**Kick-off: motorized equatorial telescope mount**

A firm that rents astronomy equipment to clubs and holiday parks wants a motorized German equatorial mount head to go on its own tripods. Its customers are beginners. They knock the equipment about, skip the balancing and pull on cables. We expect to build 300 a year.

What it must do:
- Carry a 13 kg telescope, its centre of mass 200 mm from the polar axis, without a counterweight, at any latitude from 0 to 90°.
- Follow the sky, and slew at 5° a second on both axes. Each driven axis must stand peaks of 30 N·m.
- Adjust by hand in latitude with the telescope on, and in azimuth by at least 7° each way without moving the tripod.
- Not let the telescope swing down when power fails.
- Have no wire across a driven joint.

What it must fit:
- Tripod: central 3/8-16 UNC bolt.
- Telescopes: 44 mm Vixen and 75 mm Losmandy dovetail plates.
- The firm's counterweight bars: M12.
- Supply: 12 V, 30 W at most, through a 5.5 × 2.1 mm jack. USB type B, and a six-way modular socket for handset or autoguider.

Limits:
- 5.5 kg at most. Parked, with latitude set to 0°, it must go into a 260 × 170 × 230 mm foam pocket.
- Outdoor nights with dew and frost, −10 to 40 °C.
- The firm's technician must be able to change motors and electronics with hand tools, with the head still on its tripod.

Cost: €900 for parts and labour. We are a small precision machine shop. There is €3,000 for dedicated tooling, and one fitter builds each head from start to finish.

## Design

**Thirteen kilograms with nothing to balance it**

The telescope weighs 13 × 9.81 = 127.5 N. On a 200 mm arm that is 25.5 N·m about the polar (RA) axis at the equator, and 21.4 N·m at 33° of latitude. The declination (DEC) axis has an easier life, provided the user slides the telescope along its dovetail until it balances. Both axes must still stand 30 N·m.

A permanent counterweight would remove the RA load, but at 250 mm from the axis it would weigh 13 × 200 / 250 = 10.4 kg, twice the head. The gear has to carry the load instead.

A worm wheel of 75 mm pitch diameter would see 25.5 / 0.0375 = 680 N on one mesh. That mesh needs running play, and an unbalanced telescope rocks in it. I choose a housed strain wave unit, size 17, 100:1, with its own crossed roller output bearing. With the head's own overhang the equator asks 26.5 N·m, so I take the high-torque grade, listed at 31 N·m, and not the plain one at 24. It is the dearest bought part, so both axes use the same one.

**Two motors in one cube**

A motor in line with each reducer is the simplest layout. At 100:1 it must give 0.255 N·m before losses and, with half lost to friction, 0.51 N·m. That is more than a 40 mm long NEMA 17 motor has. Two in-line motors would also meet where the axes cross.

So each motor stands beside its axis and drives through a 20 to 60 tooth GT2 belt, which makes 300:1. RA then asks 25.5 / 300 = 0.085 N·m, or 0.17 with half lost in frost. The RA motor holds 0.42 N·m at 1.7 A, so about 0.32 at the 1.3 A it is run at. The spare guards against lost steps. DEC takes a 34 mm motor of 0.26 N·m. A 5°/s slew is 250 rpm at the motor.

Motors and controller ride in the box between the axes, so no wire crosses a driven joint. The RA motor, with a brake on its rear shaft, sets the box's size: 37 mm of wall and belt stage, 40 of motor and 15 of brake make 92 mm, and a 100 mm box leaves 95. A 90 mm box would leave 85.

**Keeping the gear's input true**

The wave generator must run true to the reducer. The reducer's pilot and the input bearing's housing therefore share one 48 mm bore in the box wall. One double-row bearing carries the 8 mm input shaft, and the motor hangs on a separate sliding plate, so setting the belt does not disturb that bearing. An O-ring seals each side of the wall.

**Closing the RA drum behind the tilting block**

The RA output has to be bolted to the block that tilts for latitude, and the block then covers the output's screws. So an adapter goes on the output first. A flange, already screwed to the block, is fixed to it with eight M3 screws on a 54 mm circle, all outside the block's 40 mm width. At 2 N·m each class 12.9 screw pulls about 3.3 kN, and friction holds 8 × 3300 × 0.15 × 0.027 = 107 N·m. The DEC disc has open access and bolts straight to its output.

**Setting latitude with the telescope on**

A clamp alone would drop the telescope when a beginner loosens it. An M8 screw therefore sets the angle and a lever locks it. The screw pushes a barrel nut 34.5 mm from the pivot, and 90° takes about 29 turns. At the pole the screw's line passes only 14.7 mm from the pivot, so the telescope alone loads it there with 25.5 / 0.0147 = 1.7 kN. A collar takes the push, and a lock nut and thrust ball bearing take the pull. The barrel nut alone holds the telescope when the lever is loose or slips, so it is 15 mm thick. As a beam across the 17 mm fork it bears about 85 N/mm², where a 13 mm nut would bear about 190, close to the yield of its brass.

The lever squeezes two clutch-lining rings between the cheeks and the block. 45 N on its 50 mm arm gives about 2.5 kN in its M6 thread, and 2 × 0.45 × 2500 × 0.0175 = 39 N·m. The worst payload position, 237 mm from the pivot, asks 30 N·m, and the head's own weight adds at most 6. That leaves under a tenth, on assumed friction, so the lock must be tested with damp linings and get a longer lever if it slips.

**Azimuth and saddle**

Two M5 thumb screws push on a post 51.5 mm behind the azimuth axis, 0.9° a turn. Curved slots allow 8° each way, and two screws lock the base.

The saddle has a narrow dovetail below a wide one. Two separate jaws, one to each knob, travel 8 mm: from 49 to 41 mm on the narrow seat and from 80 to 72 on the wide. A plate can be tipped in from above, with no sliding in the dark.

**What €900 and a machine shop allow**

Casting tools would use up the tooling money, and cast faces would still need machining. The box frame is sawn from thick square aluminium tube, then faced and bored. A box of bolted plates would put joints between the two axes. Cheeks, base, block and saddle are milled from 6061-T6, and the round pieces are turned. This asks for open pockets, cutter-sized corners and few set-ups. Covers are laser cut 5052 sheet.

The latitude screw is hardened 42CrMo4 running in brass, so wear falls on two small, cheap pieces. The port panel is polycarbonate, which lets the radio through. Up to their outputs, the two drives share every piece except the motor and its brake. There are no encoders and only one brake.

**Power, leads and stopping**

The board stands behind the port panel on two brackets and holds the jack, USB and six-way sockets. Each motor has a four-core lead, with a loop that lets the cover come 60 mm off the box before anything is unplugged. The button's plug is too large for any other socket. Pressing the button cuts both drivers and lets the brake fall in.

**Assembly and service**

The fitter builds each input shaft into its housing on the bench, slides it into the frame and screws it from outside. Wave generator and reducer follow. Each motor goes in on its plate through a cover's opening, where its belt is fitted and tensioned. Then come the controller, covers, DEC disc and saddle, the RA flange with its block, the latitude screw, the cheeks and the base. In service the RA motor comes out through the back and the DEC motor through the port side, with the head on its tripod.

**Check against the brief**

- 13 kg without counterweight at any latitude: met. With the head's own overhang, the plain reducer's 24 N·m would carry the full payload only down to about 25°. The equator therefore asks 24 / cos 25° = 26.5 N·m, and the high-torque grade is listed at 31.
- 30 N·m peaks: met at the output screws, where six M5 on a 27 mm circle, at 5 N·m or about 5 kN each, hold 6 × 5000 × 0.15 × 0.0135 = 61 N·m; the complete drives are to be tested.
- 5°/s slew and tracking: 250 rpm by ratio; torque at that speed and tracking smoothness to be tested.
- Latitude 0 to 90°: met. The cheeks hold the axis 74 mm above the base, so the box's edge, 71 mm from the axis, clears it by 3 mm at 0°. With the axis at 61 mm that edge would meet the base below about 7°, at 0° after only about 15° of RA. Below about 37° the controller keeps the saddle from turning underneath, where its clamp knobs can meet the base.
- Latitude set with the telescope on: to be tested. Near the pole the knob is heavy, up to about 110 N at its rim when the collar takes the load. A label, not in the model yet, must tell users near the pole to turn the telescope to the latitude knob's side first, where the thrust bearing takes the load.
- Azimuth 7°: met, 8°.
- Power failure: met on RA, 0.15 × 300 = 45 N·m before friction against 26.5, as long as the belt is whole. DEC has no brake and relies on balance: missed for a badly balanced telescope. DEC must get the same brake. Behind its motor the brake would reach the board and cut into the power socket and a corner of the handset's, so the board's layout and the sockets' places have still to be worked out. Both belts are to be tested at the RA motor's 0.32 N·m, over twice the brakes' torque. A slew already takes the whole 30 W, so once released the two brakes must be held off at half power, 2 W each.
- No wire across a driven joint: met inside the head. The supply lead outside turns with the box, and neither axis has a hard stop, so a careless user could wind it up. The controller must therefore count RA's turns, through power cuts too, and stop it in time, which has still to be shown.
- Tripod, dovetails, M12 bar and sockets: met.
- 12 V, 30 W: 2.5 A expected in a slew, to be tested.
- Mass: met on an estimate of 4.9 kg against 5.5, to be weighed.
- Foam pocket: met, 235 × 148 × 218 mm over the knobs, in 260 × 170 × 230.
- Dew, frost and 40 °C: to be tested. The drives are sealed, but the sockets are open to the weather and must get caps.
- Knocks and pulled cables: not shown. A pull on the USB or handset lead goes into soldered legs, so the box needs a cable clamp, then pull and drop tests.
- Hand-tool service: met, as hex keys free the covers, motor plates and board. The telescope must come off first, because RA's brake leaves with its motor.
- €900: not costed, nor are the fixtures against their €3,000. The tube frame and lack of encoders serve it, but the high-torque reducers add to it, and the second brake will too. Without encoders, home must be set by eye after a power cut.

The model that follows has no DEC brake yet. That brake and the belt tests hold up its release for safety. Mass and cost must be reckoned again once the brake is in.

design.py (build123d, millimetres) builds the pieces and their assembly, and ends with product, the parts list, where each made piece names the folder of its shop programs. Its other words: bodies: what moves as one, the first standing still; joins: how the copies of a body hold; joints: a tree, each at 0 in the pose drawn; after: joints that move first; holds_by: the pair that keeps a setting, or hand, or load; stops: copies that meet at the end of a range; loops: pins that close a linkage; couples: gears, screws, belts and cables; followers: pushed along until they touch; springs: their two ends; cables: drawn only; order: each copy with the way it comes from, and how far; show: about six seconds of the product at work; stands: false if it is held, hung or bolted down; mounted: what a wall, door or bench holds; yearly: how many are made in a year; spec: the ratings, loads, sizes and flows of such a product; drives: what moves each axis; tools: tool points with their payload; unit: two parts of one bought reducer or screw. Part 1 of 3:

FILE: design.py
"""Equatorial telescope mount with two size 17 strain wave drives, on a latitude wedge."""

from math import acos, asin, atan2, cos, degrees, dist, hypot, pi, radians, sin, tan

from build123d import *


# Axes
LATITUDE, LATITUDE_LOW, LATITUDE_HIGH = 33, 0, 90
PIVOT_X, PIVOT_Z = -36.5, 88  # high enough for the box's edge to clear the base at 0 degrees
RA_LENGTH = 127  # latitude pivot to the DEC axis
AZIMUTH_SWING = 8
SLEW, RATED_TORQUE, PEAK_TORQUE, PAYLOAD = 5, 31, 30, 13  # degrees a second, N m, N m, kg
PAYLOAD_ARM = 200  # RA axis to the telescope's centre of mass

# Threads and fits
PITCH = {2: 0.4, 3: 0.5, 4: 0.7, 5: 0.8, 6: 1, 8: 1.25, 12: 1.75}
TAP_DRILL = {2: 1.6, 3: 2.5, 4: 3.3, 5: 4.2, 6: 5, 8: 6.8, 12: 10.2}
CLEARANCE = {2: 2.4, 3: 3.4, 4: 4.5, 5: 5.5, 6: 6.6}
COUNTERBORE = {4: 8, 5: 10, 6: 11}
COUNTERSINK = {3: 6.72, 5: 11.2}  # ISO 10642 heads
PLAY, PILOT_PLAY, DRUM_PLAY, GRIP = 0.05, 0.03, 0.1, 0.03  # off a running shaft, off a drive's spigot, off a drum's spigot, on a pressed pin
UNDERSIZE, BEARING_GRIP, SEAT_PLAY = 0.02, 0.005, 0.01  # off the hole of a bought pin; on a k5 journal; on an H7 seat
EDGE, LEAD_IN = 0.5, 0.3  # chamfers
DOWEL_D, DOWEL_L, DOWEL_SUNK, DOWEL_HOLE = 6, 10, 6, 8  # centres the block and the saddle

# Base
BASE_D, BASE_TOP, BASE_LIFT = 124, 14, 0.5
NOTCH_X, NOTCH_R, LUG_W, LUG_R, NOTCH_TIP_R = -40.5, 4.5, 69, 9, 1
SLOT_R, SLOT_W, SLOT_SINK = 48, 10.5, 3.5  # curved slots for the azimuth lock screws
LEVEL_AT, LEVEL_D, LEVEL_H, LEVEL_SEAT, LEVEL_SUNK = (24, 45), 15, 6, 15.2, 1.5
RECESS_D, RECESS_RIM, RECESS_R = 112, 3, 6.5  # room for the tripod plate
PLATE_D, PLATE_T, PLATE_BACK, PLATE_R = 108, 8, -28, 6  # tripod plate
TAIL_END, TAIL_W, TAIL_R = -58.5, 20, 9  # its tail, for the post
KING_D, KING_H = 24, 5.5  # azimuth pivot
TRIPOD_THREAD, TRIPOD_PITCH = 9.525, 25.4 / 16  # 3/8-16 UNC tripod bolt
POST_D, POST_H, POST_THREAD, POST_SLOT = 12, 21, 10, 13.5  # azimuth post
THUMB_D, THUMB_H, THUMB_L, THUMB_RIBS, THUMB_KNURL = 20, 4, 40, 60, 0.3  # knurled screw DIN 653 M5

# Cheeks, measured from the pivot
CHEEK_GAP, CHEEK_T, CHEEK_R = 46, 8, 20
CHEEK_HEEL, CHEEK_TOE, CHEEK_BULGE_R, CHEEK_FILLET = -20, 60, 10, 5
CHEEK_KNEE, CHEEK_LOW = (30, -33.5), -50.5  # centre of the hollow; height of the low holes
RING_R, RING_HOLES, RING_HOLE_D = 13, 6, 8.5
FOOT_HOLES, AZIMUTH_X, AZIMUTH_Z = (5, 45), -15, -63.5
CHEEK_SCREWS, CHEEK_SINK, CHEEK_THREAD = (-5, 15, 35), 2.5, 11
CHEEK_DOWELS, CHEEK_DOWEL_D, CHEEK_DOWEL_L, CHEEK_DOWEL_HOLE = (-13, 53), 4, 10, 6  # half of each dowel stands in the base
PIVOT_D, PIVOT_WAIST, PIVOT_HEAD_D, PIVOT_HEAD_H, PIVOT_SHORT, PIVOT_THREAD = 10, 9.4, 16, 3, 1, 18
FRICTION_D, FRICTION_T, FRICTION_BORE = 40, 3, 16  # rings of clutch lining, friction 0.45: 45 N on the lever locks them with 40 N m
FRICTION_BOSS, FRICTION_PLAY = 1, 0.2  # a low boss on each side of the block centres its ring
FRICTION_RELIEF_D, FRICTION_RELIEF = 30, 0.5  # the side is sunk round the boss, so that the ring is pressed at its rim
LEVER_L, LEVER_ANGLE, LEVER_HUB, LEVER_SEAT, LEVER_H, LEVER_RISE, LEVER_STUD = 50.5, 20.5, 13, 4, 21, 12, 16
LEVER_WASHER = (6.2, 14, 1.5)

# Tilting block and latitude screw
BLOCK_FACE, BLOCK_H, BLOCK_SHOULDER, BLOCK_R, BLOCK_FILLET, BLOCK_EDGE = 30, 50, 10, 20, 6.5, 0.8
NUT_ARM, NUT_LUG_R, NUT_D = 34.5, 9.5, 15
FORK_W, FORK_FLOOR, FORK_ANGLE = 17, 7.4, 28  # the screw swings in this gap, whose floor meets the collar at 90 degrees
BLOCK_SCREWS, BLOCK_THREAD = (38, 24), 10
TRUNNION_AT, TRUNNION_PIN, SCREW_DROP = (-20, -23), 8, 2.5  # the screw passes under the pins' axis
TRUNNION_D, TRUNNION_W, TRUNNION_FLATS, TRUNNION_NECK, TRUNNION_END_PLAY = 22, 16, 12, 11, 0.4
SCREW_D, SCREW_REACH = 8, 62
COLLAR_D, COLLAR_L, RELIEF_D, RELIEF_L = 13, 9.4, 6.2, 3  # the barrel nut meets the collar at 0 degrees
TAIL_THREAD, TAIL_RELIEF_D, TAIL_RELIEF_L = 6, 4.7, 2  # a lock nut on the screw's tail carries its pull, and is set for no end play
SCREW_FLAT, SCREW_FLAT_L = 0.5, 6  # for the knob's set screws
THRUST_BEARING, THRUST_RACE, THRUST_SUNK, THRUST_PLAY = (8, 16, 5), 1.5, 3, 0.2  # F8-16M, between the trunnion and the knob
KNOB_D, KNOB_T, KNOB_HUB_D, KNOB_HUB_L, KNOB_EDGE, KNOB_SET, KNOB_SET_ANGLE = 40, 11, 25, 13, 1.5, 7, -10
KNOB_NUT_ROOM, KNOB_NUT_SINK = 16, 10
KNOB_NUT_FLANGE, KNOB_NUT_AF, KNOB_NUT_H = (14.2, 1.1), 10, 9.1  # DIN 6926 M6

# Box: x along the RA axis, z along the DEC axis
BOX, BOX_R, BOX_RIM = 100, 4.5, 1.5
DRIVE_WALL, THIN_WALL, ROOM_R = 7, 5, 8.5
COVER_T, COVER_GAP, COVER_SCREWS, COVER_THREAD = 2, 0.2, 91, 6
BUTTON_AT, BUTTON_HOLE = (34, 35), 12.2
BUTTON_L, BUTTON_TAG, BUTTON_TAGS = 18, 5, 5  # body, solder tags and their spacing
CLIP_PAD, CLIP_LOOP, CLIP_EYE, CLIP_BORE = (10, 10, 1), (4, 7, 8.5), 5, 4.8
CLIP_AT, LOOP_CLIP_AT = (18, 24), (-6, 20)  # on the port cover for the button's wires; on the RA motor for the service loops
WINDOW_AT, WINDOW_W, WINDOW_H, WINDOW_CORNER, WINDOW_R = (1.5, -30.5), 67, 22, 4.5, 2
CREST_W, CREST_H = 28, 2.5  # raised middle of the window
PANEL_T, PANEL_MARGIN, PANEL_R, PORT_GAP = 1, 3, 2, 0.3
USB_X, USB_SIZE = -13.5, (12, 16.5, 10.8)  # USB type B
HANDSET_X, HANDSET_SIZE = 2.5, (13.2, 18, 12.5)  # RJ12, 6P6C
JACK_X, JACK_SIZE, JACK_AXIS, JACK_HOLE = 20.5, (9, 14.4, 11), 6.5, 7  # barrel jack 5.5 x 2.1
USB_LEGS = [(-6.02, 10.3), (6.02, 10.3)], 2.33  # holes for the sockets' legs, from their mouths
HANDSET_LEGS = [(-5.08, 7.9), (5.08, 7.9)], 3.25
JACK_LEGS = [(0, 13.7), (0, 7.7), (4.7, 10.7)], 1.6
LAMP_X, LAMP_AXIS, LAMP_HOLE = 13, 1.6, 2
BOARD_TOP, BOARD_T = -36, 1.6
BOARD_X, BOARD_Y, BOARD_R, BOARD_GAP = (-41, 43), (-46.5, -1.5), 1, 0.5
BOARD_SCREWS_Y = (-37, -6)
BRACKET_W, BRACKET_T, BRACKET_PAD, BRACKET_RELIEF, BRACKET_R, BRACKET_THREAD = 6, 4, 7, 2.5, 2, 4.5
PLUGS = {"RA motor": (-9.5, -16, "PH", 4), "DEC motor": (-3, -7.5, "PH", 4), "brake": (-3, -16.5, "PH", 2),
         "switch": (-10, -25.75, "XH", 2)}  # x, y, JST series, ways; the button's plug is too large for any other socket
PLUG_PITCH, PLUG_MATED = {"PH": 2, "XH": 2.5}, {"PH": 8, "XH": 9.8}  # the plug's top over the board
SOCKET_W, SOCKET_ENDS, SOCKET_H = {"PH": 4.5, "XH": 5.75}, {"PH": 1.9, "XH": 2.4}, {"PH": 6, "XH": 7}  # ends: length beyond the ways
SOCKET_WALL, SOCKET_FLOOR, PLUG_PLAY = 0.6, 1.5, 0.1
AERIAL_AT, AERIAL_SIZE = (-24.5, -27.5), (7, 14, 0.5)
RADIO_AT, RADIO_SIDE, RADIO_T, RADIO_H = (-27, -20), 15.4, 0.8, 2.4  # the processor module
RADIO_SOCKET, COAX_SOCKET, COAX_PLUG, COAX_Z = (-4.5, 6), (1.4, 0.85), (2, 1.55), 1.9  # MHF III: place on the module, diameters and heights
BOSS_D, BOSS_L = 39, 16
BAR_THREAD, BOSS_SPIGOT_D, BOSS_SPIGOT_L, BOSS_SEAT, BOSS_CIRCLE, BOSS_SINK = 12, 18, 2, 2.5, 27, 6.8  # M12 counterweight bar

# Drums: z runs outward from the box's face
DRUM_D, SLEEVE_GAP, OUTPUT_Z, FLANGE_T = 90, 1, 37, 10
FLANGE_CIRCLE, FLANGE_STEP = 54, 18  # four M3 on each side of the block
SLEEVE_BORE, SLEEVE_LIP, SLEEVE_CIRCLE, SPIGOT_D, SPIGOT_L, SLEEVE_THREAD = 83, 5, 75, 68, 1.4, 6  # the spigots turn clear of the reducer's oil seal
ADAPTER_D, ADAPTER_T, ADAPTER_SINK, DISC_SINK = 64, 6, 5.2, 5.5
SCALLOP_D, SCALLOP_DEPTH, SCALLOP_L = 10, 2.5, 6  # under the RA flange, for the latitude screw near 0 degrees

# Strain wave unit, size 17, cup type
RATIO = 100
UNIT_D, UNIT_FLANGE, UNIT_CIRCLE, UNIT_BODY_D, UNIT_TOP = 79, 8, 71, 63, 34.5
UNIT_PILOT_D, UNIT_PILOT_L, UNIT_HUB_D, UNIT_HUB_Z, UNIT_SEAT_D, UNIT_SEAT_Z = 48, 2, 18, -8, 14, 1.5
SPLINE_D, SPLINE_W, TEETH_D, CUP_WALL, CUP_Z, ROLLER_Z = 60, 6.5, 44, 0.5, 20, 23
OUTPUT_D, OUTPUT_CIRCLE, OUTPUT_BORE, OUTPUT_THREAD, OIL_SEAL = 46, 27, 10, 10, (54, 3)
O_RING, GROOVE_W, GROOVE_DEPTH = (50, 1.5), 2.1, 1.15  # one on each side of the drive's wall

# Belt stage, the same on both axes
SHAFT_D, SHAFT_PLAY, SHAFT_SHOULDER_D, SHAFT_SHOULDER_L = 8, 0.02, 11.5, 2
SHAFT_SHORT, SHAFT_FLAT, SHAFT_FLAT_L, SHAFT_THREAD = 0.2, 0.5, 6, 9
PARALLEL_KEY_B = 2  # width
PARALLEL_KEY_H = 2  # height
PARALLEL_KEY_L = 8  # length over the round ends
PARALLEL_KEY_CHAMFER = 0.2  # chamfer of the long edges
KEY_SUNK, KEYWAY_DEPTH, KEY_Z = 1.2, 1, -3.5  # keyways to DIN 6885 in shaft and hub; middle of the key
END_WASHER_D, END_WASHER_T, HUB_SHIM = 9, 0.8, (8, 14, 1)
INPUT_BEARING, BEARING_LANDS, SEAL_SUNK = (8, 22, 11), (12.5, 19), 0.4  # two angular rows carry the shaft alone; the seals lie between the lands
SPOT_D, SPOT_DEPTH, SPOT_ROOM = 72, 0.5, 6  # the housing's seat inside the wall, cut together with the reducer's face and pilot
HOUSING_D, HOUSING_T, HOUSING_SPIGOT_L, HOUSING_CIRCLE, HUB_ROOM_D, LIP_T = 70, 5.5, 4, 63, 37, 1.2
NOSE_D, FOOT_X, FOOT_Y, FOOT_R, FOOT_FILLET = 36, (-15.5, 7.5), -30, 2, 5  # the nose round the bearing, and the foot that carries the motor plate
RETAINER_D, RETAINER_BORE, RETAINER_T, RETAINER_CIRCLE, RETAINER_THREAD = 36, 19.5, 1, 29, 6
PLATE_SCREWS_X, PLATE_SCREWS_Z, PLATE_THREAD = (-11, 3), -16.5, 10.5
MOTOR_PLATE_Z, MOTOR_PLATE_T, MOTOR_PAD, PILOT_RIM, WEB_X, WEB_T, WEB_R = -33, 4, 5, 3.5, (-20, 13.5), 3.5, 1
BELT_SLACKEN, BELT_TAKE_UP = 4.8, 2.2  # how far the motor plate slides in to fit the belt, and out to tension it
MOTOR_AT, MOTOR_SIDE, MOTOR_SCREWS, MOTOR_PILOT, MOTOR_THREAD = (21.3, -21.5), 42.3, 31, (22, 2), 4.5  # NEMA 17
RA_MOTOR_L, DEC_MOTOR_L = 40, 34
MOTOR_CAPS, MOTOR_CORNER, MOTOR_SHAFT_D, MOTOR_SHAFT_L, MOTOR_FLAT_L, MOTOR_TAIL = (8, 9), 4.5, 5, 24, 15, 9
BRAKE_D, BRAKE_L, BRAKE_CIRCLE, BRAKE_SINK, BRAKE_DISC = 32, 15, 27, 2.5, (22, 2)
BELT_PITCH, BELT_TEETH, BELT_W, BELT_BACK, BELT_LAND = 2, 73, 6, 0.38, 0.254  # GT2; 7.2 teeth mesh with the small pulley
BELT_TOOTH = ((0.22, 0.7), (0.48, 0.47), (0.6, 0))
LARGE_PULLEY = dict(teeth=60, bore=8, face=8, flange=0, hub=18, hub_l=6, screw=4, screw_l=5)  # without flanges: the belt slides on from the side
SMALL_PULLEY = dict(teeth=20, bore=5, face=7, flange=16, hub=16, hub_l=7, screw=3, screw_l=5)
PULLEY_FLANGE, PULLEY_GROOVE = 1, 0.75

# Saddle: z from its underside
SADDLE_L, SADDLE_H, SADDLE_NEAR, SADDLE_FAR, SADDLE_BEVEL, SADDLE_EDGE = 86, 26, -57, 46, 11, 1
WIDE_W, WIDE_ANGLE, WIDE_Z = 75, 60, 18.5  # Losmandy D dovetail
NARROW_W, NARROW_ANGLE, NARROW_Z = 44, 76, 11  # Vixen dovetail, 75 degrees cut with a 76 degree cutter
JAW_L, JAW_BACK, JAW_FLOOR, JAW_R, JAW_PLAY = 20, -48, 2.5, 4.5, 0.25  # one jaw to each knob, with its pin and spring under the stud
JAW_OPEN, JAW_TRAVEL = 5, 8  # a bar tips in from above, and one 2 mm under size is still gripped
JAW_FOOT_GAP = 0.2  # the jaw runs on its pin, with its foot clear of the pocket's floor
GUIDE_D, GUIDE_L, GUIDE_Z, GUIDE_HOLE = 6, 30, 12, 6.1
SPRING_D, SPRING_WIRE, SPRING_L, SPRING_FREE, SPRING_COILS = 5, 0.5, 19, 23, 10
CHANNEL_W, CHANNEL_H, CHANNEL_R = 8, 5.3, 1.6  # the spring's room in the jaw's foot
SADDLE_SCREWS, SADDLE_SINK = (38, 24), 7.5
CLAMP_PITCH, CLAMP_Z, CLAMP_D, CLAMP_EDGE, LOBES, FLUTE_R, FLUTE_DEPTH = 46, 19.5, 27, 1.5, 10, 4.5, 1.2
CLAMP_T, CLAMP_NECK_D, CLAMP_NECK_L, STUD_L, STUD_SUNK, STUD_THREAD = 10, 12, 9, 30, 11.5, 13.5

# Worked out from the sizes above
CHEEK_FOOT = BASE_TOP - PIVOT_Z
CHEEK_Y = (CHEEK_GAP + CHEEK_T) / 2
CHEEK_OUT = CHEEK_GAP / 2 + CHEEK_T
BLOCK_W = CHEEK_GAP - 2 * FRICTION_T
POST_X = PIVOT_X + AZIMUTH_X
KNOB_Z = -TRUNNION_FLATS / 2 - THRUST_BEARING[2] + THRUST_SUNK
KNOB_L = KNOB_HUB_L + KNOB_T
SCREW_END = KNOB_Z - KNOB_L
KNOB_NUT_Z = SCREW_END + KNOB_NUT_SINK
FLANGE_Z = OUTPUT_Z + FLANGE_T
HOUSING_SEAT = SPOT_DEPTH - DRIVE_WALL
HOUSING_Z = HOUSING_SEAT - HOUSING_T
RETAINER_Z = UNIT_HUB_Z - HUB_SHIM[2]
BEARING_Z = RETAINER_Z - INPUT_BEARING[2]
NOSE_Z = BEARING_Z - LIP_T
MOTOR_Z = MOTOR_PLATE_Z - MOTOR_PLATE_T
SHOULDER_Z = BEARING_Z - SHAFT_SHOULDER_L
BELT_Z = SHOULDER_Z - LARGE_PULLEY["face"] / 2
PULLEY_Z = SHOULDER_Z - LARGE_PULLEY["face"] - LARGE_PULLEY["hub_l"]
SMALL_PULLEY_Z = BELT_Z + SMALL_PULLEY["face"] / 2 + PULLEY_FLANGE + SMALL_PULLEY["hub_l"]  # its hub points at the wall
SHAFT_TIP = UNIT_SEAT_Z - SHAFT_SHORT
COVER_Y = -BOX / 2 + COVER_T
PANEL_Y = COVER_Y + PANEL_T
MOUTH_Y, JACK_Y = COVER_Y - 1, PANEL_Y + PORT_GAP
BRACKET_LOW, BRACKET_TOP = WINDOW_AT[1] - WINDOW_H / 2 - PANEL_MARGIN, WINDOW_AT[1] + WINDOW_H / 2 + PANEL_MARGIN
JAW_FRONT = -NARROW_W / 2 - JAW_OPEN
JAW_FOOT = JAW_FLOOR + JAW_FOOT_GAP
POCKET_FRONT = JAW_FRONT + JAW_TRAVEL
SPRING_Z = JAW_FLOOR + SPRING_D / 2
UP = (Align.CENTER, Align.CENTER, Align.MIN)
DOWN = (Align.CENTER, Align.CENTER, Align.MAX)


def ring_of(circle, angles):
    """Points on a bolt circle."""
    return [(circle / 2 * cos(radians(a)), circle / 2 * sin(radians(a))) for a in angles]


def grid_of(w, h, centre=(0, 0)):
    """The four corners of a rectangle."""
    return [(centre[0] + i * w / 2, centre[1] + j * h / 2) for i, j in ((1, 1), (-1, 1), (-1, -1), (1, -1))]


UNIT_HOLES = ring_of(UNIT_CIRCLE, range(30, 360, 60))
OUTPUT_HOLES = ring_of(OUTPUT_CIRCLE, range(0, 360, 60))
HOUSING_HOLES = ring_of(HOUSING_CIRCLE, range(60, 360, 120))
RETAINER_HOLES = ring_of(RETAINER_CIRCLE, range(60, 360, 120))
MOTOR_HOLES = [grid_of(MOTOR_SCREWS, MOTOR_SCREWS, MOTOR_AT)[k] for k in (2, 3, 0)]  # the fourth lies under the large pulley
BRAKE_HOLES = ring_of(BRAKE_CIRCLE, range(0, 360, 120))
SLEEVE_HOLES = ring_of(SLEEVE_CIRCLE, range(45, 360, 90))
FLANGE_HOLES = ring_of(FLANGE_CIRCLE, [side + (k - 1.5) * FLANGE_STEP for side in (90, 270) for k in range(4)])
BOSS_HOLES = ring_of(BOSS_CIRCLE, range(45, 360, 90))
BLOCK_HOLES, SADDLE_HOLES = grid_of(*BLOCK_SCREWS), grid_of(*SADDLE_SCREWS)
COVER_HOLES, PANEL_HOLES = grid_of(COVER_SCREWS, COVER_SCREWS), grid_of(WINDOW_W, WINDOW_H, WINDOW_AT)
BRACKETS_X = (WINDOW_AT[0] - WINDOW_W / 2, WINDOW_AT[0] + WINDOW_W / 2)
BOARD_HOLES = [(x, y) for x in BRACKETS_X for y in BOARD_SCREWS_Y]
CHEEK_HOLES = [(PIVOT_X + x, y) for y in (-CHEEK_Y, CHEEK_Y) for x in CHEEK_SCREWS]
DOWEL_HOLES = [(PIVOT_X + x, y) for y in (-CHEEK_Y, CHEEK_Y) for x in CHEEK_DOWELS]
LOCK_HOLES = [(0, -SLOT_R), (0, SLOT_R)]
LEVELS = [(LEVEL_AT[0], -LEVEL_AT[1]), LEVEL_AT]
CLAMPS_X = (-CLAMP_PITCH / 2, CLAMP_PITCH / 2)

# The drive walls of the box, the boss's wall and the covers' seats; z points outward
RA_WALL = Plane((-BOX / 2, 0, 0), x_dir=(0, 0, -1), z_dir=(-1, 0, 0))
DEC_WALL = Plane.XY.offset(BOX / 2)
BOSS_WALL = Plane((0, 0, -BOX / 2), x_dir=(1, 0, 0), z_dir=(0, 0, -1))
PORT_SEAT = Plane.XZ.offset(-COVER_Y)
BACK_SEAT = Plane((0, -COVER_Y, 0), x_dir=(-1, 0, 0), z_dir=(0, 1, 0))
BLOCK_END = Plane((BLOCK_FACE, 0, 0), x_dir=(0, 0, 1), z_dir=(1, 0, 0))
HOUSING_FOOT = Plane.XZ.offset(-FOOT_Y)


def screw_line(latitude):
    """Slope of the latitude screw, and how far along it the barrel nut lies."""
    x, z = NUT_ARM * sin(radians(latitude)) - TRUNNION_AT[0], -NUT_ARM * cos(radians(latitude)) - TRUNNION_AT[1]
    lean = asin(SCREW_DROP / hypot(x, z))
    return degrees(atan2(z, x) + lean), hypot(x, z) * cos(lean)


SCREW_SLOPE, NUT_ALONG = screw_line(LATITUDE)


def on(points, z, flip=False):
    """Places at height z; flipped ones look down."""
    return [Location((x, y, z), (180 * flip, 0, 0)) for x, y in points]


def wrapped(*discs, plane=Plane.XY):
    """An outline drawn counter-clockwise round discs (x, y, r); r = 0 is a corner, r < 0 a hollow."""
    runs = []
    for (x0, y0, r0), (x1, y1, r1) in zip(discs, discs[1:] + discs[:1]):
        a = atan2(y1 - y0, x1 - x0) - acos((r0 - r1) / hypot(x1 - x0, y1 - y0))
        runs.append((Vector(x0 + r0 * cos(a), y0 + r0 * sin(a)), Vector(x1 + r1 * cos(a), y1 + r1 * sin(a))))
    with BuildSketch(plane) as outline:
        with BuildLine():
            for (start, end), (onward, _) in zip(runs, runs[1:] + runs[:1]):
                Line(start, end)
                if (onward - end).length > 1e-6:
                    TangentArc(end, onward, tangent=end - start)
        make_face()
    return outline.sketch


def turned(*corners):
    """Half a section about z, from corners (diameter, z) or (diameter, z, chamfer)."""
    with BuildSketch(Plane.XZ) as half:
        Polygon(*[(c[0] / 2, c[1]) for c in corners], align=None)
        for d, z, size in (c for c in corners if len(c) == 3):
            chamfer(half.vertices().sort_by_distance((d / 2, z, 0))[0], size)
    return half.sketch


def tap(size, depth):
    """Blind threads at the current places, with the tap drill's run-on."""
    Cylinder(size / 2, depth, align=DOWN, mode=Mode.SUBTRACT)
    Cylinder(TAP_DRILL[size] / 2, depth + 2 * PITCH[size], align=DOWN, mode=Mode.SUBTRACT)


def sink(d, depth):
    """Flat-bottomed holes at the current places."""
    Cylinder(d / 2, depth, align=DOWN, mode=Mode.SUBTRACT)


def countersink(size, depth):
    """Clearance holes with the seat of an ISO 10642 head."""
    sink(CLEARANCE[size], depth)
    Cone(size / 2, COUNTERSINK[size] / 2, (COUNTERSINK[size] - size) / 2, align=DOWN, mode=Mode.SUBTRACT)


def arc_slot(radius, middle, width):
    """A slot about the azimuth axis, as long as the swing."""
    with BuildSketch() as slot:
        with BuildLine(mode=Mode.PRIVATE) as line:
            CenterArc((0, 0), radius, middle - AZIMUTH_SWING, 2 * AZIMUTH_SWING)
        SlotArc(line.edge(), width)
    return slot.sketch


def notched_disc(d, back, tail_end, tail_w, tail_r, hollow_r, tip_r):
    """A disc cut off at x = back, with a tail behind it."""
    with BuildSketch() as outline:
        Circle(d / 2)
        with Locations((back, 0)):
            Rectangle(d, 2 * d, align=(Align.MAX, Align.CENTER), mode=Mode.SUBTRACT)
        with Locations((tail_end, 0)):
            RectangleRounded(-tail_end, tail_w, tail_r, align=(Align.MIN, Align.CENTER))
        fillet([v for v in outline.vertices() if abs(v.X - back) < 1e-6 and abs(v.Y) > tail_w / 2 + 1], tip_r)
        fillet([v for v in outline.vertices() if abs(v.X - back) < 1e-6 and abs(abs(v.Y) - tail_w / 2) < 1e-6], hollow_r)
    return outline.sketch


# Wedge


def make_tripod_plate():
    with BuildPart() as plate:
        extrude(notched_disc(PLATE_D, PLATE_BACK, TAIL_END, TAIL_W, TAIL_R, RECESS_R, PLATE_R), PLATE_T)
        revolve(turned((0, PLATE_T), (KING_D - PLAY, PLATE_T), (KING_D - PLAY, PLATE_T + KING_H, EDGE), (0, PLATE_T + KING_H)), Axis.Z)
        Hole(TRIPOD_THREAD / 2)
        with Locations(*LOCK_HOLES):
            Hole(5 / 2)
        with Locations(*on([(POST_X, 0)], 0, flip=True)):
            countersink(5, PLATE_T)
    return plate.part


def make_azimuth_post():
    with BuildPart() as post:
        revolve(turned((0, 0), (POST_D, 0, LEAD_IN), (POST_D, POST_H, EDGE), (0, POST_H)), Axis.Z)
        with Locations(*on([(0, 0)], 0, flip=True)):
            tap(5, POST_THREAD)
    return post.part


def make_base():
    web = BASE_TOP - PLATE_T
    with BuildPart() as base:
        extrude(Pos(0, 0, BASE_LIFT) * notched_disc(BASE_D, NOTCH_X, -BASE_D / 2, LUG_W, LUG_R, NOTCH_R, NOTCH_TIP_R), BASE_TOP - BASE_LIFT)
        extrude(notched_disc(RECESS_D, NOTCH_X + RECESS_RIM, RECESS_RIM - BASE_D / 2, LUG_W - 2 * RECESS_RIM, RECESS_R, RECESS_RIM, RECESS_R), PLATE_T, mode=Mode.SUBTRACT)
        Hole(KING_D / 2)
        extrude(arc_slot(-POST_X, 180, POST_SLOT), BASE_TOP, mode=Mode.SUBTRACT)
        for side in (90, 270):
            extrude(arc_slot(SLOT_R, side, CLEARANCE[5]), BASE_TOP, mode=Mode.SUBTRACT)
            extrude(Pos(0, 0, BASE_TOP - SLOT_SINK) * arc_slot(SLOT_R, side, SLOT_W), SLOT_SINK, mode=Mode.SUBTRACT)
        with Locations(*on(CHEEK_HOLES, PLATE_T, flip=True)):
            sink(CLEARANCE[4], web)
            sink(COUNTERBORE[4], CHEEK_SINK)
        with Locations(*on(DOWEL_HOLES, BASE_TOP)):
            sink(CHEEK_DOWEL_D - UNDERSIZE, web)
        with Locations(*on(LEVELS, BASE_TOP)):
            sink(LEVEL_SEAT, LEVEL_SUNK)
    return base.part


def make_cheek():
    outline = wrapped((CHEEK_HEEL, CHEEK_FOOT, 0), (CHEEK_TOE, CHEEK_FOOT, 0), (CHEEK_TOE - CHEEK_FILLET, CHEEK_LOW, CHEEK_FILLET),
                      (*CHEEK_KNEE, -CHEEK_FILLET), (0, 0, CHEEK_R), (*TRUNNION_AT, CHEEK_BULGE_R), plane=Plane.XZ)
    with BuildPart() as cheek:
        extrude(outline, CHEEK_T / 2, both=True)
        with BuildSketch(Plane.XZ):
            Circle(PIVOT_D / 2)
            with PolarLocations(RING_R, RING_HOLES):
                Circle(RING_HOLE_D / 2)
            with Locations(*[(x, CHEEK_LOW) for x in FOOT_HOLES]):
                Circle(RING_HOLE_D / 2)
            with Locations(TRUNNION_AT):
                Circle(TRUNNION_PIN / 2)
            with Locations((AZIMUTH_X, AZIMUTH_Z)):
                Circle(5 / 2)
        extrude(amount=CHEEK_T, both=True, mode=Mode.SUBTRACT)
        with Locations(*on([(x, 0) for x in CHEEK_SCREWS], CHEEK_FOOT, flip=True)):
            tap(4, CHEEK_THREAD)
        with Locations(*on([(x, 0) for x in CHEEK_DOWELS], CHEEK_FOOT, flip=True)):
            sink(CHEEK_DOWEL_D + PILOT_PLAY, CHEEK_DOWEL_HOLE)
    return cheek.part


def make_tilting_block():
    low = -BLOCK_H / 2
    outline = wrapped((BLOCK_FACE, low, 0), (BLOCK_FACE, -low, 0), (BLOCK_SHOULDER, -low, 0), (0, 0, BLOCK_R), (0, -NUT_ARM, NUT_LUG_R),
                      (NUT_LUG_R + BLOCK_FILLET, low - BLOCK_FILLET, -BLOCK_FILLET), plane=Plane.XZ)
    with BuildPart() as block:
        extrude(outline, BLOCK_W / 2, both=True)
        chamfer(block.faces().filter_by(Axis.Y).edges(), BLOCK_EDGE)
        with Locations(Plane.XZ.offset(BLOCK_W / 2), Plane.ZX.offset(BLOCK_W / 2)):
            sink(FRICTION_RELIEF_D, FRICTION_RELIEF)
        Cylinder((FRICTION_BORE - FRICTION_PLAY) / 2, BLOCK_W + 2 * FRICTION_BOSS, rotation=(90, 0, 0))
        with BuildSketch(Plane.XZ):
            Circle(PIVOT_D / 2)
            with Locations((0, -NUT_ARM)):
                Circle(NUT_D / 2)
        extrude(amount=BLOCK_W, both=True, mode=Mode.SUBTRACT)
        with Locations(Rot(0, -FORK_ANGLE, 0) * Pos(-FORK_FLOOR, 0, 0)):
            Box(BLOCK_H, FORK_W, 3 * BLOCK_H, align=(Align.MAX, Align.CENTER, Align.CENTER), mode=Mode.SUBTRACT)
        with Locations(BLOCK_END):
            sink(DOWEL_D - UNDERSIZE, DOWEL_HOLE)
            with Locations(*BLOCK_HOLES):
                tap(5, BLOCK_THREAD)
    return block.part


def make_pivot_pin():
    end, run = PIVOT_SHORT - 2 * CHEEK_OUT, PIVOT_D - PLAY
    with BuildPart() as pin:
        revolve(turned((0, end), (run, end, EDGE), (run, -CHEEK_T - 2), (PIVOT_WAIST, -CHEEK_T - 1), (PIVOT_WAIST, -CHEEK_T), (PIVOT_D + GRIP, 1 - CHEEK_T),
                       (PIVOT_D + GRIP, 0), (PIVOT_HEAD_D, 0), (PIVOT_HEAD_D, PIVOT_HEAD_H, EDGE), (0, PIVOT_HEAD_H)), Axis.Z)
        with Locations(*on([(0, 0)], end, flip=True)):
            tap(6, PIVOT_THREAD)
    return pin.part


def make_washer(bore, outside, thickness):
    with BuildPart() as washer:
        Cylinder(outside / 2, thickness, align=UP)
        Hole(bore / 2)
    return washer.part


def make_friction_washer():
    return make_washer(FRICTION_BORE, FRICTION_D, FRICTION_T)


def make_trunnion():
    neck, middle, pin = (CHEEK_GAP - TRUNNION_END_PLAY) / 2, TRUNNION_W / 2, TRUNNION_PIN - PLAY
    half = [(TRUNNION_D, middle), (TRUNNION_NECK, middle), (TRUNNION_NECK, neck), (pin, neck), (pin, CHEEK_OUT, LEAD_IN), (0, CHEEK_OUT)]
    with BuildPart() as trunnion:
        revolve(turned(*[(d, -z, *edge) for d, z, *edge in half[::-1]], *half), Axis.Z)
        Box(TRUNNION_FLATS, 2 * TRUNNION_D, 2 * CHEEK_OUT, mode=Mode.INTERSECT)
        with Locations(Location((0, -SCREW_DROP, 0), (0, 90, 0))):
            Cylinder(SCREW_D / 2, TRUNNION_D, mode=Mode.SUBTRACT)
    return trunnion.part


def make_barrel_nut():
    end = BLOCK_W / 2 - EDGE
    with BuildPart() as nut:
        revolve(turned((0, -end), (NUT_D - PLAY, -end, EDGE), (NUT_D - PLAY, end, EDGE), (0, end)), Axis.Z)
        Cylinder(SCREW_D / 2, 2 * NUT_D, rotation=(0, 90, 0), mode=Mode.SUBTRACT)
    return nut.part


def make_latitude_screw():
    seat, journal = TRUNNION_FLATS / 2, SCREW_D - PLAY
    collar, step = seat + COLLAR_L, KNOB_NUT_Z + TAIL_RELIEF_L
    with BuildPart() as screw:  # thread and collar are greased
        revolve(turned((0, SCREW_END), (TAIL_THREAD, SCREW_END, 0.6), (TAIL_THREAD, KNOB_NUT_Z), (TAIL_RELIEF_D, KNOB_NUT_Z), (TAIL_RELIEF_D, step), (journal, step, EDGE),
                       (journal, seat), (COLLAR_D, seat), (COLLAR_D, collar), (RELIEF_D, collar), (RELIEF_D, collar + RELIEF_L), (SCREW_D, collar + RELIEF_L),
                       (SCREW_D, SCREW_REACH, 0.8), (0, SCREW_REACH)), Axis.Z)
        with Locations((0, 0, KNOB_Z - KNOB_SET)), PolarLocations(SCREW_D / 2 - SCREW_FLAT, 2, 0, 180):
            Box(1, SCREW_D, SCREW_FLAT_L, align=(Align.MIN, Align.CENTER, Align.CENTER), mode=Mode.SUBTRACT)
    return screw.part


def make_latitude_knob():
    recess, floor = THRUST_BEARING[1] + THRUST_PLAY, KNOB_L - KNOB_NUT_SINK
    with BuildPart() as knob:  # the rim is diamond knurled
        revolve(turned((SCREW_D, THRUST_SUNK), (recess, THRUST_SUNK), (recess, 0, LEAD_IN), (KNOB_HUB_D, 0, EDGE), (KNOB_HUB_D, KNOB_HUB_L), (KNOB_D, KNOB_HUB_L, KNOB_EDGE),
                       (KNOB_D, KNOB_L, KNOB_EDGE), (KNOB_NUT_ROOM, KNOB_L, EDGE), (KNOB_NUT_ROOM, floor), (SCREW_D, floor)), Axis.Z)
        with Locations((0, 0, KNOB_SET)), PolarLocations(0, 2, -90, 180):
            Cylinder(4 / 2, KNOB_HUB_D, rotation=(0, 90, 0), align=UP, mode=Mode.SUBTRACT)
    return knob.part


def make_thrust_bearing(turning):
    """The washer that turns with the knob, with balls and cage as one ring, or the one that lies on the trunnion"""
    bore, outside, height = THRUST_BEARING
    return make_washer(bore, outside - THRUST_PLAY, height - THRUST_RACE) if turning else make_washer(bore + THRUST_PLAY, outside, THRUST_RACE)


def make_knob_nut():
    (flange, t), collar = KNOB_NUT_FLANGE, KNOB_NUT_AF - 0.4
    with BuildPart() as nut:
        with BuildSketch():
            RegularPolygon(KNOB_NUT_AF / 2, 6, major_radius=False)
        extrude(amount=TAIL_THREAD)
        revolve(turned((0, 0), (flange, 0), (flange, t), (collar, 2 * t), (collar, KNOB_NUT_H, 1), (0, KNOB_NUT_H)), Axis.Z)
        Hole(TAIL_THREAD / 2)
    return nut.part


def make_lever_insert():
    with BuildPart() as insert:
        revolve(turned((0, -LEVER_STUD), (6, -LEVER_STUD, 0.6), (6, 0), (LEVER_HUB, 0), (LEVER_HUB, LEVER_SEAT), (8, LEVER_SEAT), (8, LEVER_H - 8), (0, LEVER_H - 8)), Axis.Z)
    return insert.part


def make_lever_screw():
    with BuildPart() as screw:
        revolve(turned((0, LEVER_H - 8), (4, LEVER_H - 8), (4, LEVER_H - 2.5), (7, LEVER_H - 2.5), (7, LEVER_H, EDGE), (0, LEVER_H)), Axis.Z)
        with BuildSketch(Plane.XY.offset(LEVER_H)):
            Rectangle(4.4, 1)
            Rectangle(1, 4.4)
        extrude(amount=-1.8, mode=Mode.SUBTRACT)
    return screw.part


def make_lever_handle():
    arm = Location((0, 0, LEVER_H - 1), (0, -LEVER_RISE, 0))  # the arm's upper face
    length = LEVER_L / cos(radians(LEVER_RISE))
    with BuildPart() as handle:
        for x, w, h in ((2, 9.6, 9), (length - 1, 8.4, 4.5)):
            with BuildSketch(Plane(arm * Location(Plane.YZ.offset(x)))):
                RectangleRounded(w, h, 1.2, align=(Align.CENTER, Align.MAX))
        loft()
        with Locations(*[arm * Pos(length - 9, y, 0) for y in (-2, 0, 2)]):
            Box(10, 1, 0.8, mode=Mode.SUBTRACT)
        revolve(turned((0, LEVER_SEAT), (LEVER_HUB, LEVER_SEAT), (LEVER_HUB - 2, LEVER_H, 0.8), (0, LEVER_H)), Axis.Z)
        revolve(turned((0, 0), (8, 0), (8, LEVER_H - 8), (4, LEVER_H - 8), (4, LEVER_H - 2.5), (7.8, LEVER_H - 2.5), (7.8, LEVER_H + 2), (0, LEVER_H + 2)), Axis.Z, mode=Mode.SUBTRACT)
    return handle.part


def make_azimuth_screw():
    with BuildPart() as screw:
        revolve(turned((0, -THUMB_L), (5, -THUMB_L, EDGE), (5, 0), (THUMB_D, 0, EDGE), (THUMB_D, THUMB_H, EDGE), (0, THUMB_H)), Axis.Z)
        with BuildSketch(), PolarLocations(THUMB_D / 2, THUMB_RIBS):  # straight knurl
            RegularPolygon(THUMB_KNURL, 4)
        extrude(amount=THUMB_H, mode=Mode.SUBTRACT)
    return screw.part


def make_bubble_level():
    with BuildPart() as level:
        revolve(turned((0, 0), (LEVEL_D, 0), (LEVEL_D, LEVEL_H, LEAD_IN), (0, LEVEL_H)), Axis.Z)
        with BuildSketch(Plane.XY.offset(LEVEL_H)):  # the ring that the bubble is read by
            Circle(3.3)
            Circle(2.8, mode=Mode.SUBTRACT)
        extrude(amount=-0.2, mode=Mode.SUBTRACT)
    return level.part


# Box


def make_box_frame():
    room, seat = BOX - DRIVE_WALL - THIN_WALL, BOX - 2 * BOX_RIM
    shift = (DRIVE_WALL - THIN_WALL) / 2
    with BuildPart() as frame:
        with BuildSketch(Plane.XZ):
            RectangleRounded(BOX, BOX, BOX_R)
            with Locations((shift, -shift)):
                RectangleRounded(room, room, ROOM_R, mode=Mode.SUBTRACT)
        extrude(amount=BOX / 2, both=True)
        with BuildSketch(PORT_SEAT, BACK_SEAT):
            RectangleRounded(seat, seat, BOX_R - BOX_RIM)
        extrude(amount=COVER_T, mode=Mode.SUBTRACT)
        with Locations(PORT_SEAT, BACK_SEAT), Locations(*COVER_HOLES):
            tap(3, COVER_THREAD)
        with Locations(RA_WALL, DEC_WALL):
            sink(UNIT_PILOT_D, DRIVE_WALL)
            with Locations(*UNIT_HOLES):
                sink(4, DRIVE_WALL)
            with Locations(*HOUSING_HOLES):
                countersink(3, DRIVE_WALL)
            with Locations((0, 0, HOUSING_SEAT)):
                sink(SPOT_D, SPOT_ROOM)
        with BuildSketch(RA_WALL, DEC_WALL):
            Circle(O_RING[0] / 2 + GROOVE_W)
            Circle(O_RING[0] / 2, mode=Mode.SUBTRACT)
        extrude(amount=-GROOVE_DEPTH, mode=Mode.SUBTRACT)
        with Locations(BOSS_WALL):
            sink(BOSS_SPIGOT_D, BOSS_SEAT)
            with Locations(*BOSS_HOLES):
                sink(4, THIN_WALL)
    return frame.part


def make_back_cover():
    side = BOX - 2 * (BOX_RIM + COVER_GAP)
    with BuildPart() as cover:
        with BuildSketch():
            RectangleRounded(side, side, BOX_R - BOX_RIM - COVER_GAP)
            with Locations(*COVER_HOLES):
                Circle(CLEARANCE[3] / 2, mode=Mode.SUBTRACT)
        extrude(amount=COVER_T)
    return cover.part


def make_port_cover():
    w, h, c = WINDOW_W / 2, WINDOW_H / 2, WINDOW_CORNER
    half = [(w - c, -h), (w, c - h), (w, h - c), (w - c, h), (CREST_W / 2 + CREST_H, h), (CREST_W / 2, h + CREST_H)]
    with BuildPart() as cover:
        add(make_back_cover())
        with BuildSketch() as window:
            with Locations(WINDOW_AT):
                Polygon(*half, *[(-x, y) for x, y in half[::-1]], align=None)
            fillet(window.vertices(), WINDOW_R)
            with Locations(*PANEL_HOLES):
                Circle(CLEARANCE[3] / 2)
            with Locations(BUTTON_AT):
                Circle(BUTTON_HOLE / 2)
        extrude(amount=COVER_T, mode=Mode.SUBTRACT)
    return cover.part


def make_port_panel():
    with BuildPart() as panel:
        with BuildSketch():
            with Locations((WINDOW_AT[0], WINDOW_AT[1] + CREST_H / 2)):
                RectangleRounded(WINDOW_W + 2 * PANEL_MARGIN, WINDOW_H + CREST_H + 2 * PANEL_MARGIN, PANEL_R)
            with Locations(*PANEL_HOLES):
                Circle(CLEARANCE[3] / 2, mode=Mode.SUBTRACT)
            for x, (w, _, h) in ((USB_X, USB_SIZE), (HANDSET_X, HANDSET_SIZE)):
                with Locations((x, BOARD_TOP + h / 2)):
                    RectangleRounded(w + 2 * PORT_GAP, h + 2 * PORT_GAP, PORT_GAP, mode=Mode.SUBTRACT)
            with Locations((JACK_X, BOARD_TOP + JACK_AXIS)):
                Circle(JACK_HOLE / 2, mode=Mode.SUBTRACT)
            with Locations((LAMP_X, BOARD_TOP + LAMP_AXIS)):
                Circle(LAMP_HOLE / 2, mode=Mode.SUBTRACT)
        extrude(amount=PANEL_T)
    return panel.part


def make_board_bracket():
    low, top = BRACKET_LOW, BRACKET_TOP
    seat, back, (near, far) = BOARD_TOP - BOARD_T, PANEL_Y + BRACKET_T, BOARD_SCREWS_Y
    with BuildPart() as bracket:
        with BuildSketch(Plane.YZ) as side:
            Polygon((PANEL_Y, low), (far + BRACKET_PAD / 2, low), (far + BRACKET_PAD / 2, seat), (back, seat), (back, top), (PANEL_Y, top), align=None)
            fillet(side.vertices().sort_by_distance((back, seat, 0))[0], BRACKET_R)
            with Locations(((near + far) / 2, seat - BRACKET_RELIEF)):  # keeps clear of the board's underside
                RectangleRounded(far - near - BRACKET_PAD, 4 * BRACKET_RELIEF, BRACKET_R, align=(Align.CENTER, Align.MIN), mode=Mode.SUBTRACT)
        extrude(amount=BRACKET_W / 2, both=True)
        with Locations(*on([(0, y) for y in BOARD_SCREWS_Y], seat)):
            sink(3, seat - low)
        with Locations(Plane.XZ.offset(-PANEL_Y)):
            with Locations((0, top - PANEL_MARGIN)):
                sink(3, BRACKET_T)
            with Locations((0, low + PANEL_MARGIN)):
                tap(3, BRACKET_THREAD)
    return bracket.part


def make_controller_board():
    (left, right), (front, back) = BOARD_X, BOARD_Y
    step, inset = PANEL_Y + BRACKET_T + BRACKET_R + BOARD_GAP, BRACKET_W / 2 + BOARD_GAP
    a, b = BRACKETS_X[0] + inset, BRACKETS_X[1] - inset
    with BuildPart() as board:
        with BuildSketch() as outline:
            Polygon((a, front), (b, front), (b, step), (right, step), (right, back), (left, back), (left, step), (a, step), align=None)
            fillet(outline.vertices(), BOARD_R)
            with Locations(*BOARD_HOLES):
                Circle(3.2 / 2, mode=Mode.SUBTRACT)
            for x, y, legs, d in ((USB_X, MOUTH_Y, *USB_LEGS), (HANDSET_X, MOUTH_Y, *HANDSET_LEGS), (JACK_X, JACK_Y, *JACK_LEGS)):
                with Locations((x, y)), Locations(*legs):
                    Circle(d / 2, mode=Mode.SUBTRACT)
        extrude(amount=BOARD_T)
    return board.part


def make_counterweight_boss():
    with BuildPart() as boss:
        revolve(turned((0, -BOSS_SPIGOT_L), (BOSS_SPIGOT_D - PILOT_PLAY, -BOSS_SPIGOT_L, LEAD_IN), (BOSS_SPIGOT_D - PILOT_PLAY, 0), (BOSS_D, 0),
                       (BOSS_D, BOSS_L, EDGE), (0, BOSS_L)), Axis.Z)
        Hole(BAR_THREAD / 2)
        with Locations(*on(BOSS_HOLES, BOSS_L)):
            sink(CLEARANCE[4], BOSS_L)
            sink(COUNTERBORE[4], BOSS_SINK)
    return boss.part


# Sockets, with the mouth at y = 0 and the board at z = 0


def make_usb_socket():
    w, length, h = USB_SIZE
    with BuildPart() as socket:
        Box(w, length, h, align=(Align.CENTER, Align.MIN, Align.MIN))
        with BuildSketch(Plane.XZ) as mouth:
            with Locations((0, h / 2)):
                Rectangle(8.5, 7.8)
                chamfer(mouth.vertices().group_by(Axis.Y)[-1], 1.5)
                Rectangle(5.6, 3.2, mode=Mode.SUBTRACT)
        extrude(amount=-9, mode=Mode.SUBTRACT)
    return socket.part


def make_handset_socket():
    w, length, h = HANDSET_SIZE
    with BuildPart() as socket:
        Box(w, length, h, align=(Align.CENTER, Align.MIN, Align.MIN))
        with BuildSketch(Plane.XZ):
            for width, low in ((9.9, 4), (6.3, 2.3), (4, 0.8)):  # plug, shoulders and latch
                with Locations((0, low)):
                    Rectangle(width, h - 1.5 - low, align=(Align.CENTER, Align.MIN))
        extrude(amount=-12, mode=Mode.SUBTRACT)
    return socket.part


def make_power_socket():
    w, length, h = JACK_SIZE
    with BuildPart() as socket:
        Box(w, 3.5, h, align=(Align.CENTER, Align.MIN, Align.MIN))
        with BuildSketch(Plane.XZ):
            Rectangle(w, JACK_AXIS, align=(Align.CENTER, Align.MIN))
            with Locations((0, JACK_AXIS)):
                Circle(4)
        extrude(amount=-length)
        with BuildSketch(Plane.XZ), Locations((0, JACK_AXIS)):
            Circle(6.3 / 2)
            Circle(2 / 2, mode=Mode.SUBTRACT)
        extrude(amount=-9.5, mode=Mode.SUBTRACT)
    return socket.part


def plug_section(series, ways, play):
    """A JST plug on its socket's floor, seen from above, with its key."""
    pitch, w = PLUG_PITCH[series], SOCKET_W[series]
    with BuildSketch(Plane.XY.offset(SOCKET_FLOOR)) as section:
        Rectangle(w - 2 * SOCKET_WALL + play, pitch * ways + SOCKET_ENDS[series] - 2 * SOCKET_WALL + play)
        with Locations((w / 2, 0)):
            Rectangle(2, pitch * (ways - 1) + play, align=(Align.MAX, Align.CENTER))
    return section.sketch


def make_lead_socket(series, ways):
    with BuildPart() as socket:
        Box(SOCKET_W[series], PLUG_PITCH[series] * ways + SOCKET_ENDS[series], SOCKET_H[series], align=UP)
        extrude(plug_section(series, ways, PLUG_PLAY), SOCKET_H[series], mode=Mode.SUBTRACT)
    return socket.part


def make_lead_plug(series, ways):
    with BuildPart() as plug:
        extrude(plug_section(series, ways, 0), PLUG_MATED[series] - SOCKET_FLOOR)
    return plug.part


def make_aerial():
    with BuildPart() as aerial:
        Box(*AERIAL_SIZE, align=DOWN)
    return aerial.part


def make_radio_module():
    with BuildPart() as module:
        Box(RADIO_SIDE, RADIO_SIDE, RADIO_T, align=UP)
        with BuildSketch(Plane.XY.offset(RADIO_T)):  # screening can, notched for the aerial's socket
            Rectangle(RADIO_SIDE - 1.2, RADIO_SIDE - 1.2)
            with Locations(RADIO_SOCKET):
                Rectangle(6, 4, mode=Mode.SUBTRACT)
        extrude(amount=RADIO_H - RADIO_T)
        with Locations((*RADIO_SOCKET, RADIO_T)):
            Cylinder(COAX_SOCKET[0] / 2, COAX_SOCKET[1], align=UP)
    return module.part


def make_aerial_plug():
    (bore, seat), (d, h) = COAX_SOCKET, COAX_PLUG
    low = seat / 2
    with BuildPart() as plug:
        revolve(turned((0, seat), (bore, seat), (bore, low), (d, low), (d, h), (0, h)), Axis.Z)
    return plug.part


def make_cable_clip():
    with BuildPart() as clip:
        Box(*CLIP_PAD, align=DOWN)
        Box(*CLIP_LOOP, align=DOWN)
        with Locations((0, 0, -CLIP_EYE)):
            Cylinder(CLIP_BORE / 2, CLIP_PAD[0], rotation=(0, 90, 0), mode=Mode.SUBTRACT)
    return clip.part

def make_button_body():
    with BuildPart() as body:  # 12 mm panel switch
        revolve(turned((0, -BUTTON_L), (10, -BUTTON_L), (10, -12), (12, -12), (12, 0), (14, 0), (14, 1.5, 0.8), (9.2, 1.5), (9.2, -2.5), (0, -2.5)), Axis.Z)
        with Locations((0, 0, -BUTTON_L)), GridLocations(BUTTON_TAGS, 0, 2, 1):
            Box(0.5, 2.2, BUTTON_TAG, align=DOWN)
    return body.part


def make_button_cap():
    with BuildPart() as cap:
        revolve(turned((0, -1), (9, -1), (9, 1.8, 0.25), (0, 1.8)), Axis.Z)
    return cap.part


def make_button_nut():
    with BuildPart() as nut:
        with BuildSketch():
            RegularPolygon(14 / 2, 6, major_radius=False)
            Circle(12 / 2, mode=Mode.SUBTRACT)
        extrude(amount=-3)
    return nut.part


# Drums


def make_sleeve():
    lip = OUTPUT_Z - SLEEVE_LIP
    with BuildPart() as sleeve:
        revolve(turned((SLEEVE_BORE, SLEEVE_GAP, LEAD_IN), (DRUM_D, SLEEVE_GAP, LEAD_IN), (DRUM_D, OUTPUT_Z, LEAD_IN), (SPIGOT_D, OUTPUT_Z, LEAD_IN), (SPIGOT_D, lip), (SLEEVE_BORE, lip)), Axis.Z)
        with Locations(*on(SLEEVE_HOLES, OUTPUT_Z)):
            sink(CLEARANCE[3], SLEEVE_LIP)
    return sleeve.part


def drum_end(recess_d, recess_z):
    """Section of a disc that closes a drum: a spigot for the sleeve and a recess in it."""
    low, spigot = OUTPUT_Z - SPIGOT_L, SPIGOT_D - DRUM_PLAY
    return turned((0, recess_z), (recess_d, recess_z), (recess_d, low, LEAD_IN), (spigot, low, LEAD_IN), (spigot, OUTPUT_Z), (DRUM_D, OUTPUT_Z, LEAD_IN), (DRUM_D, FLANGE_Z, EDGE), (0, FLANGE_Z))


def make_ra_flange():
    with BuildPart() as flange:
        revolve(drum_end(ADAPTER_D, OUTPUT_Z + ADAPTER_T), Axis.Z)
        with Locations(*on(SLEEVE_HOLES, OUTPUT_Z, flip=True)):
            tap(3, SLEEVE_THREAD)
        with Locations(*FLANGE_HOLES):
            Hole(CLEARANCE[3] / 2, 2 * FLANGE_Z)
        with Locations(*BLOCK_HOLES):
            Hole(CLEARANCE[5] / 2, 2 * FLANGE_Z)
        Hole((DOWEL_D + PLAY) / 2, 2 * FLANGE_Z)
        with Locations(((DRUM_D + SCALLOP_D) / 2 - SCALLOP_DEPTH, 0, FLANGE_Z)):
            sink(SCALLOP_D, SCALLOP_L)
    return flange.part


def make_output_adapter():
    low, top, d = OUTPUT_Z - SPIGOT_L, OUTPUT_Z + ADAPTER_T, ADAPTER_D - DRUM_PLAY
    with BuildPart() as adapter:
        revolve(turned((0, OUTPUT_Z), (OUTPUT_D, OUTPUT_Z), (OUTPUT_D, low, LEAD_IN), (d, low, LEAD_IN), (d, top, EDGE), (0, top)), Axis.Z)
        with Locations(*on(OUTPUT_HOLES, top)):
            countersink(5, ADAPTER_T)
        with Locations(*on(FLANGE_HOLES, top)):
            sink(3, top - low)
        with Locations(*on(BLOCK_HOLES, top)):  # room for the heads of the block's screws
            sink(COUNTERBORE[5], ADAPTER_SINK)
    return adapter.part


def make_dec_disc():
    with BuildPart() as disc:
        revolve(drum_end(OUTPUT_D, OUTPUT_Z), Axis.Z)
        with Locations(*on(SLEEVE_HOLES, OUTPUT_Z, flip=True)):
            tap(3, SLEEVE_THREAD)
        with Locations(*on(OUTPUT_HOLES, FLANGE_Z)):
            sink(CLEARANCE[5], FLANGE_T)
            sink(COUNTERBORE[5], DISC_SINK)
        with Locations(*on(SADDLE_HOLES, FLANGE_Z)):
            sink(6, FLANGE_T + SPIGOT_L)
        with Locations((0, 0, FLANGE_Z)):
            sink(DOWEL_D - UNDERSIZE, FLANGE_T)
    return disc.part


# Strain wave unit; its teeth and rollers are left plain, and its cam round


def make_reducer_housing():
    with BuildPart() as housing:
        revolve(turned((SPLINE_D, 0), (UNIT_D, 0, EDGE), (UNIT_D, UNIT_FLANGE, EDGE), (UNIT_BODY_D, UNIT_FLANGE), (UNIT_BODY_D, ROLLER_Z),
                       (TEETH_D + 4, ROLLER_Z), (TEETH_D + 4, SPLINE_W), (SPLINE_D, SPLINE_W)), Axis.Z)
        with Locations(*on(UNIT_HOLES, UNIT_FLANGE)):
            sink(CLEARANCE[4], UNIT_FLANGE)
    return housing.part


def make_circular_spline():
    pilot = UNIT_PILOT_D - PILOT_PLAY
    with BuildPart() as spline:
        revolve(turned((TEETH_D, -UNIT_PILOT_L), (pilot, -UNIT_PILOT_L, LEAD_IN), (pilot, 0), (SPLINE_D, 0), (SPLINE_D, SPLINE_W), (TEETH_D, SPLINE_W)), Axis.Z)
    return spline.part


def make_flexspline():
    outside = TEETH_D - 0.2
    inside, boss = outside - 2 * CUP_WALL, OUTPUT_CIRCLE
    with BuildPart() as cup:
        revolve(turned((inside, 0), (outside, 0), (outside, CUP_Z + CUP_WALL), (boss, CUP_Z + CUP_WALL), (boss, ROLLER_Z + 1), (OUTPUT_BORE, ROLLER_Z + 1),
                       (OUTPUT_BORE, CUP_Z), (inside, CUP_Z)), Axis.Z)
    return cup.part


def make_wave_generator():
    cam = TEETH_D - 0.4 - 2 * CUP_WALL
    with BuildPart() as generator:
        revolve(turned((SHAFT_D, UNIT_HUB_Z, LEAD_IN), (UNIT_HUB_D, UNIT_HUB_Z, LEAD_IN), (UNIT_HUB_D, 0), (cam, 0), (cam, SPLINE_W, EDGE), (UNIT_SEAT_D, SPLINE_W),
                       (UNIT_SEAT_D, UNIT_SEAT_Z), (SHAFT_D, UNIT_SEAT_Z)), Axis.Z)
        Box(SHAFT_D / 2 + KEYWAY_DEPTH, PARALLEL_KEY_B, 2 * UNIT_HUB_D, align=(Align.MIN, Align.CENTER, Align.CENTER), mode=Mode.SUBTRACT)
    return generator.part


def make_roller_outer_ring():
    seal_d, seal_h = OIL_SEAL
    with BuildPart() as ring:
        revolve(turned((OUTPUT_D + 0.1, ROLLER_Z + 1), (TEETH_D + 4, ROLLER_Z + 1), (TEETH_D + 4, ROLLER_Z), (UNIT_BODY_D - 1, ROLLER_Z), (UNIT_BODY_D - 1, UNIT_TOP, EDGE),
                       (seal_d, UNIT_TOP), (seal_d, UNIT_TOP - seal_h), (OUTPUT_D + 0.1, UNIT_TOP - seal_h)), Axis.Z)
    return ring.part


def make_roller_inner_ring():
    d = OUTPUT_D - PILOT_PLAY
    with BuildPart() as ring:
        revolve(turned((OUTPUT_BORE, ROLLER_Z + 1), (d, ROLLER_Z + 1), (d, OUTPUT_Z, LEAD_IN), (OUTPUT_BORE, OUTPUT_Z)), Axis.Z)
        with Locations(*on(OUTPUT_HOLES, OUTPUT_Z)):
            sink(5, OUTPUT_THREAD)
    return ring.part


def make_o_ring():
    with BuildPart() as ring:
        Torus((O_RING[0] + O_RING[1]) / 2, O_RING[1] / 2)
    return ring.part
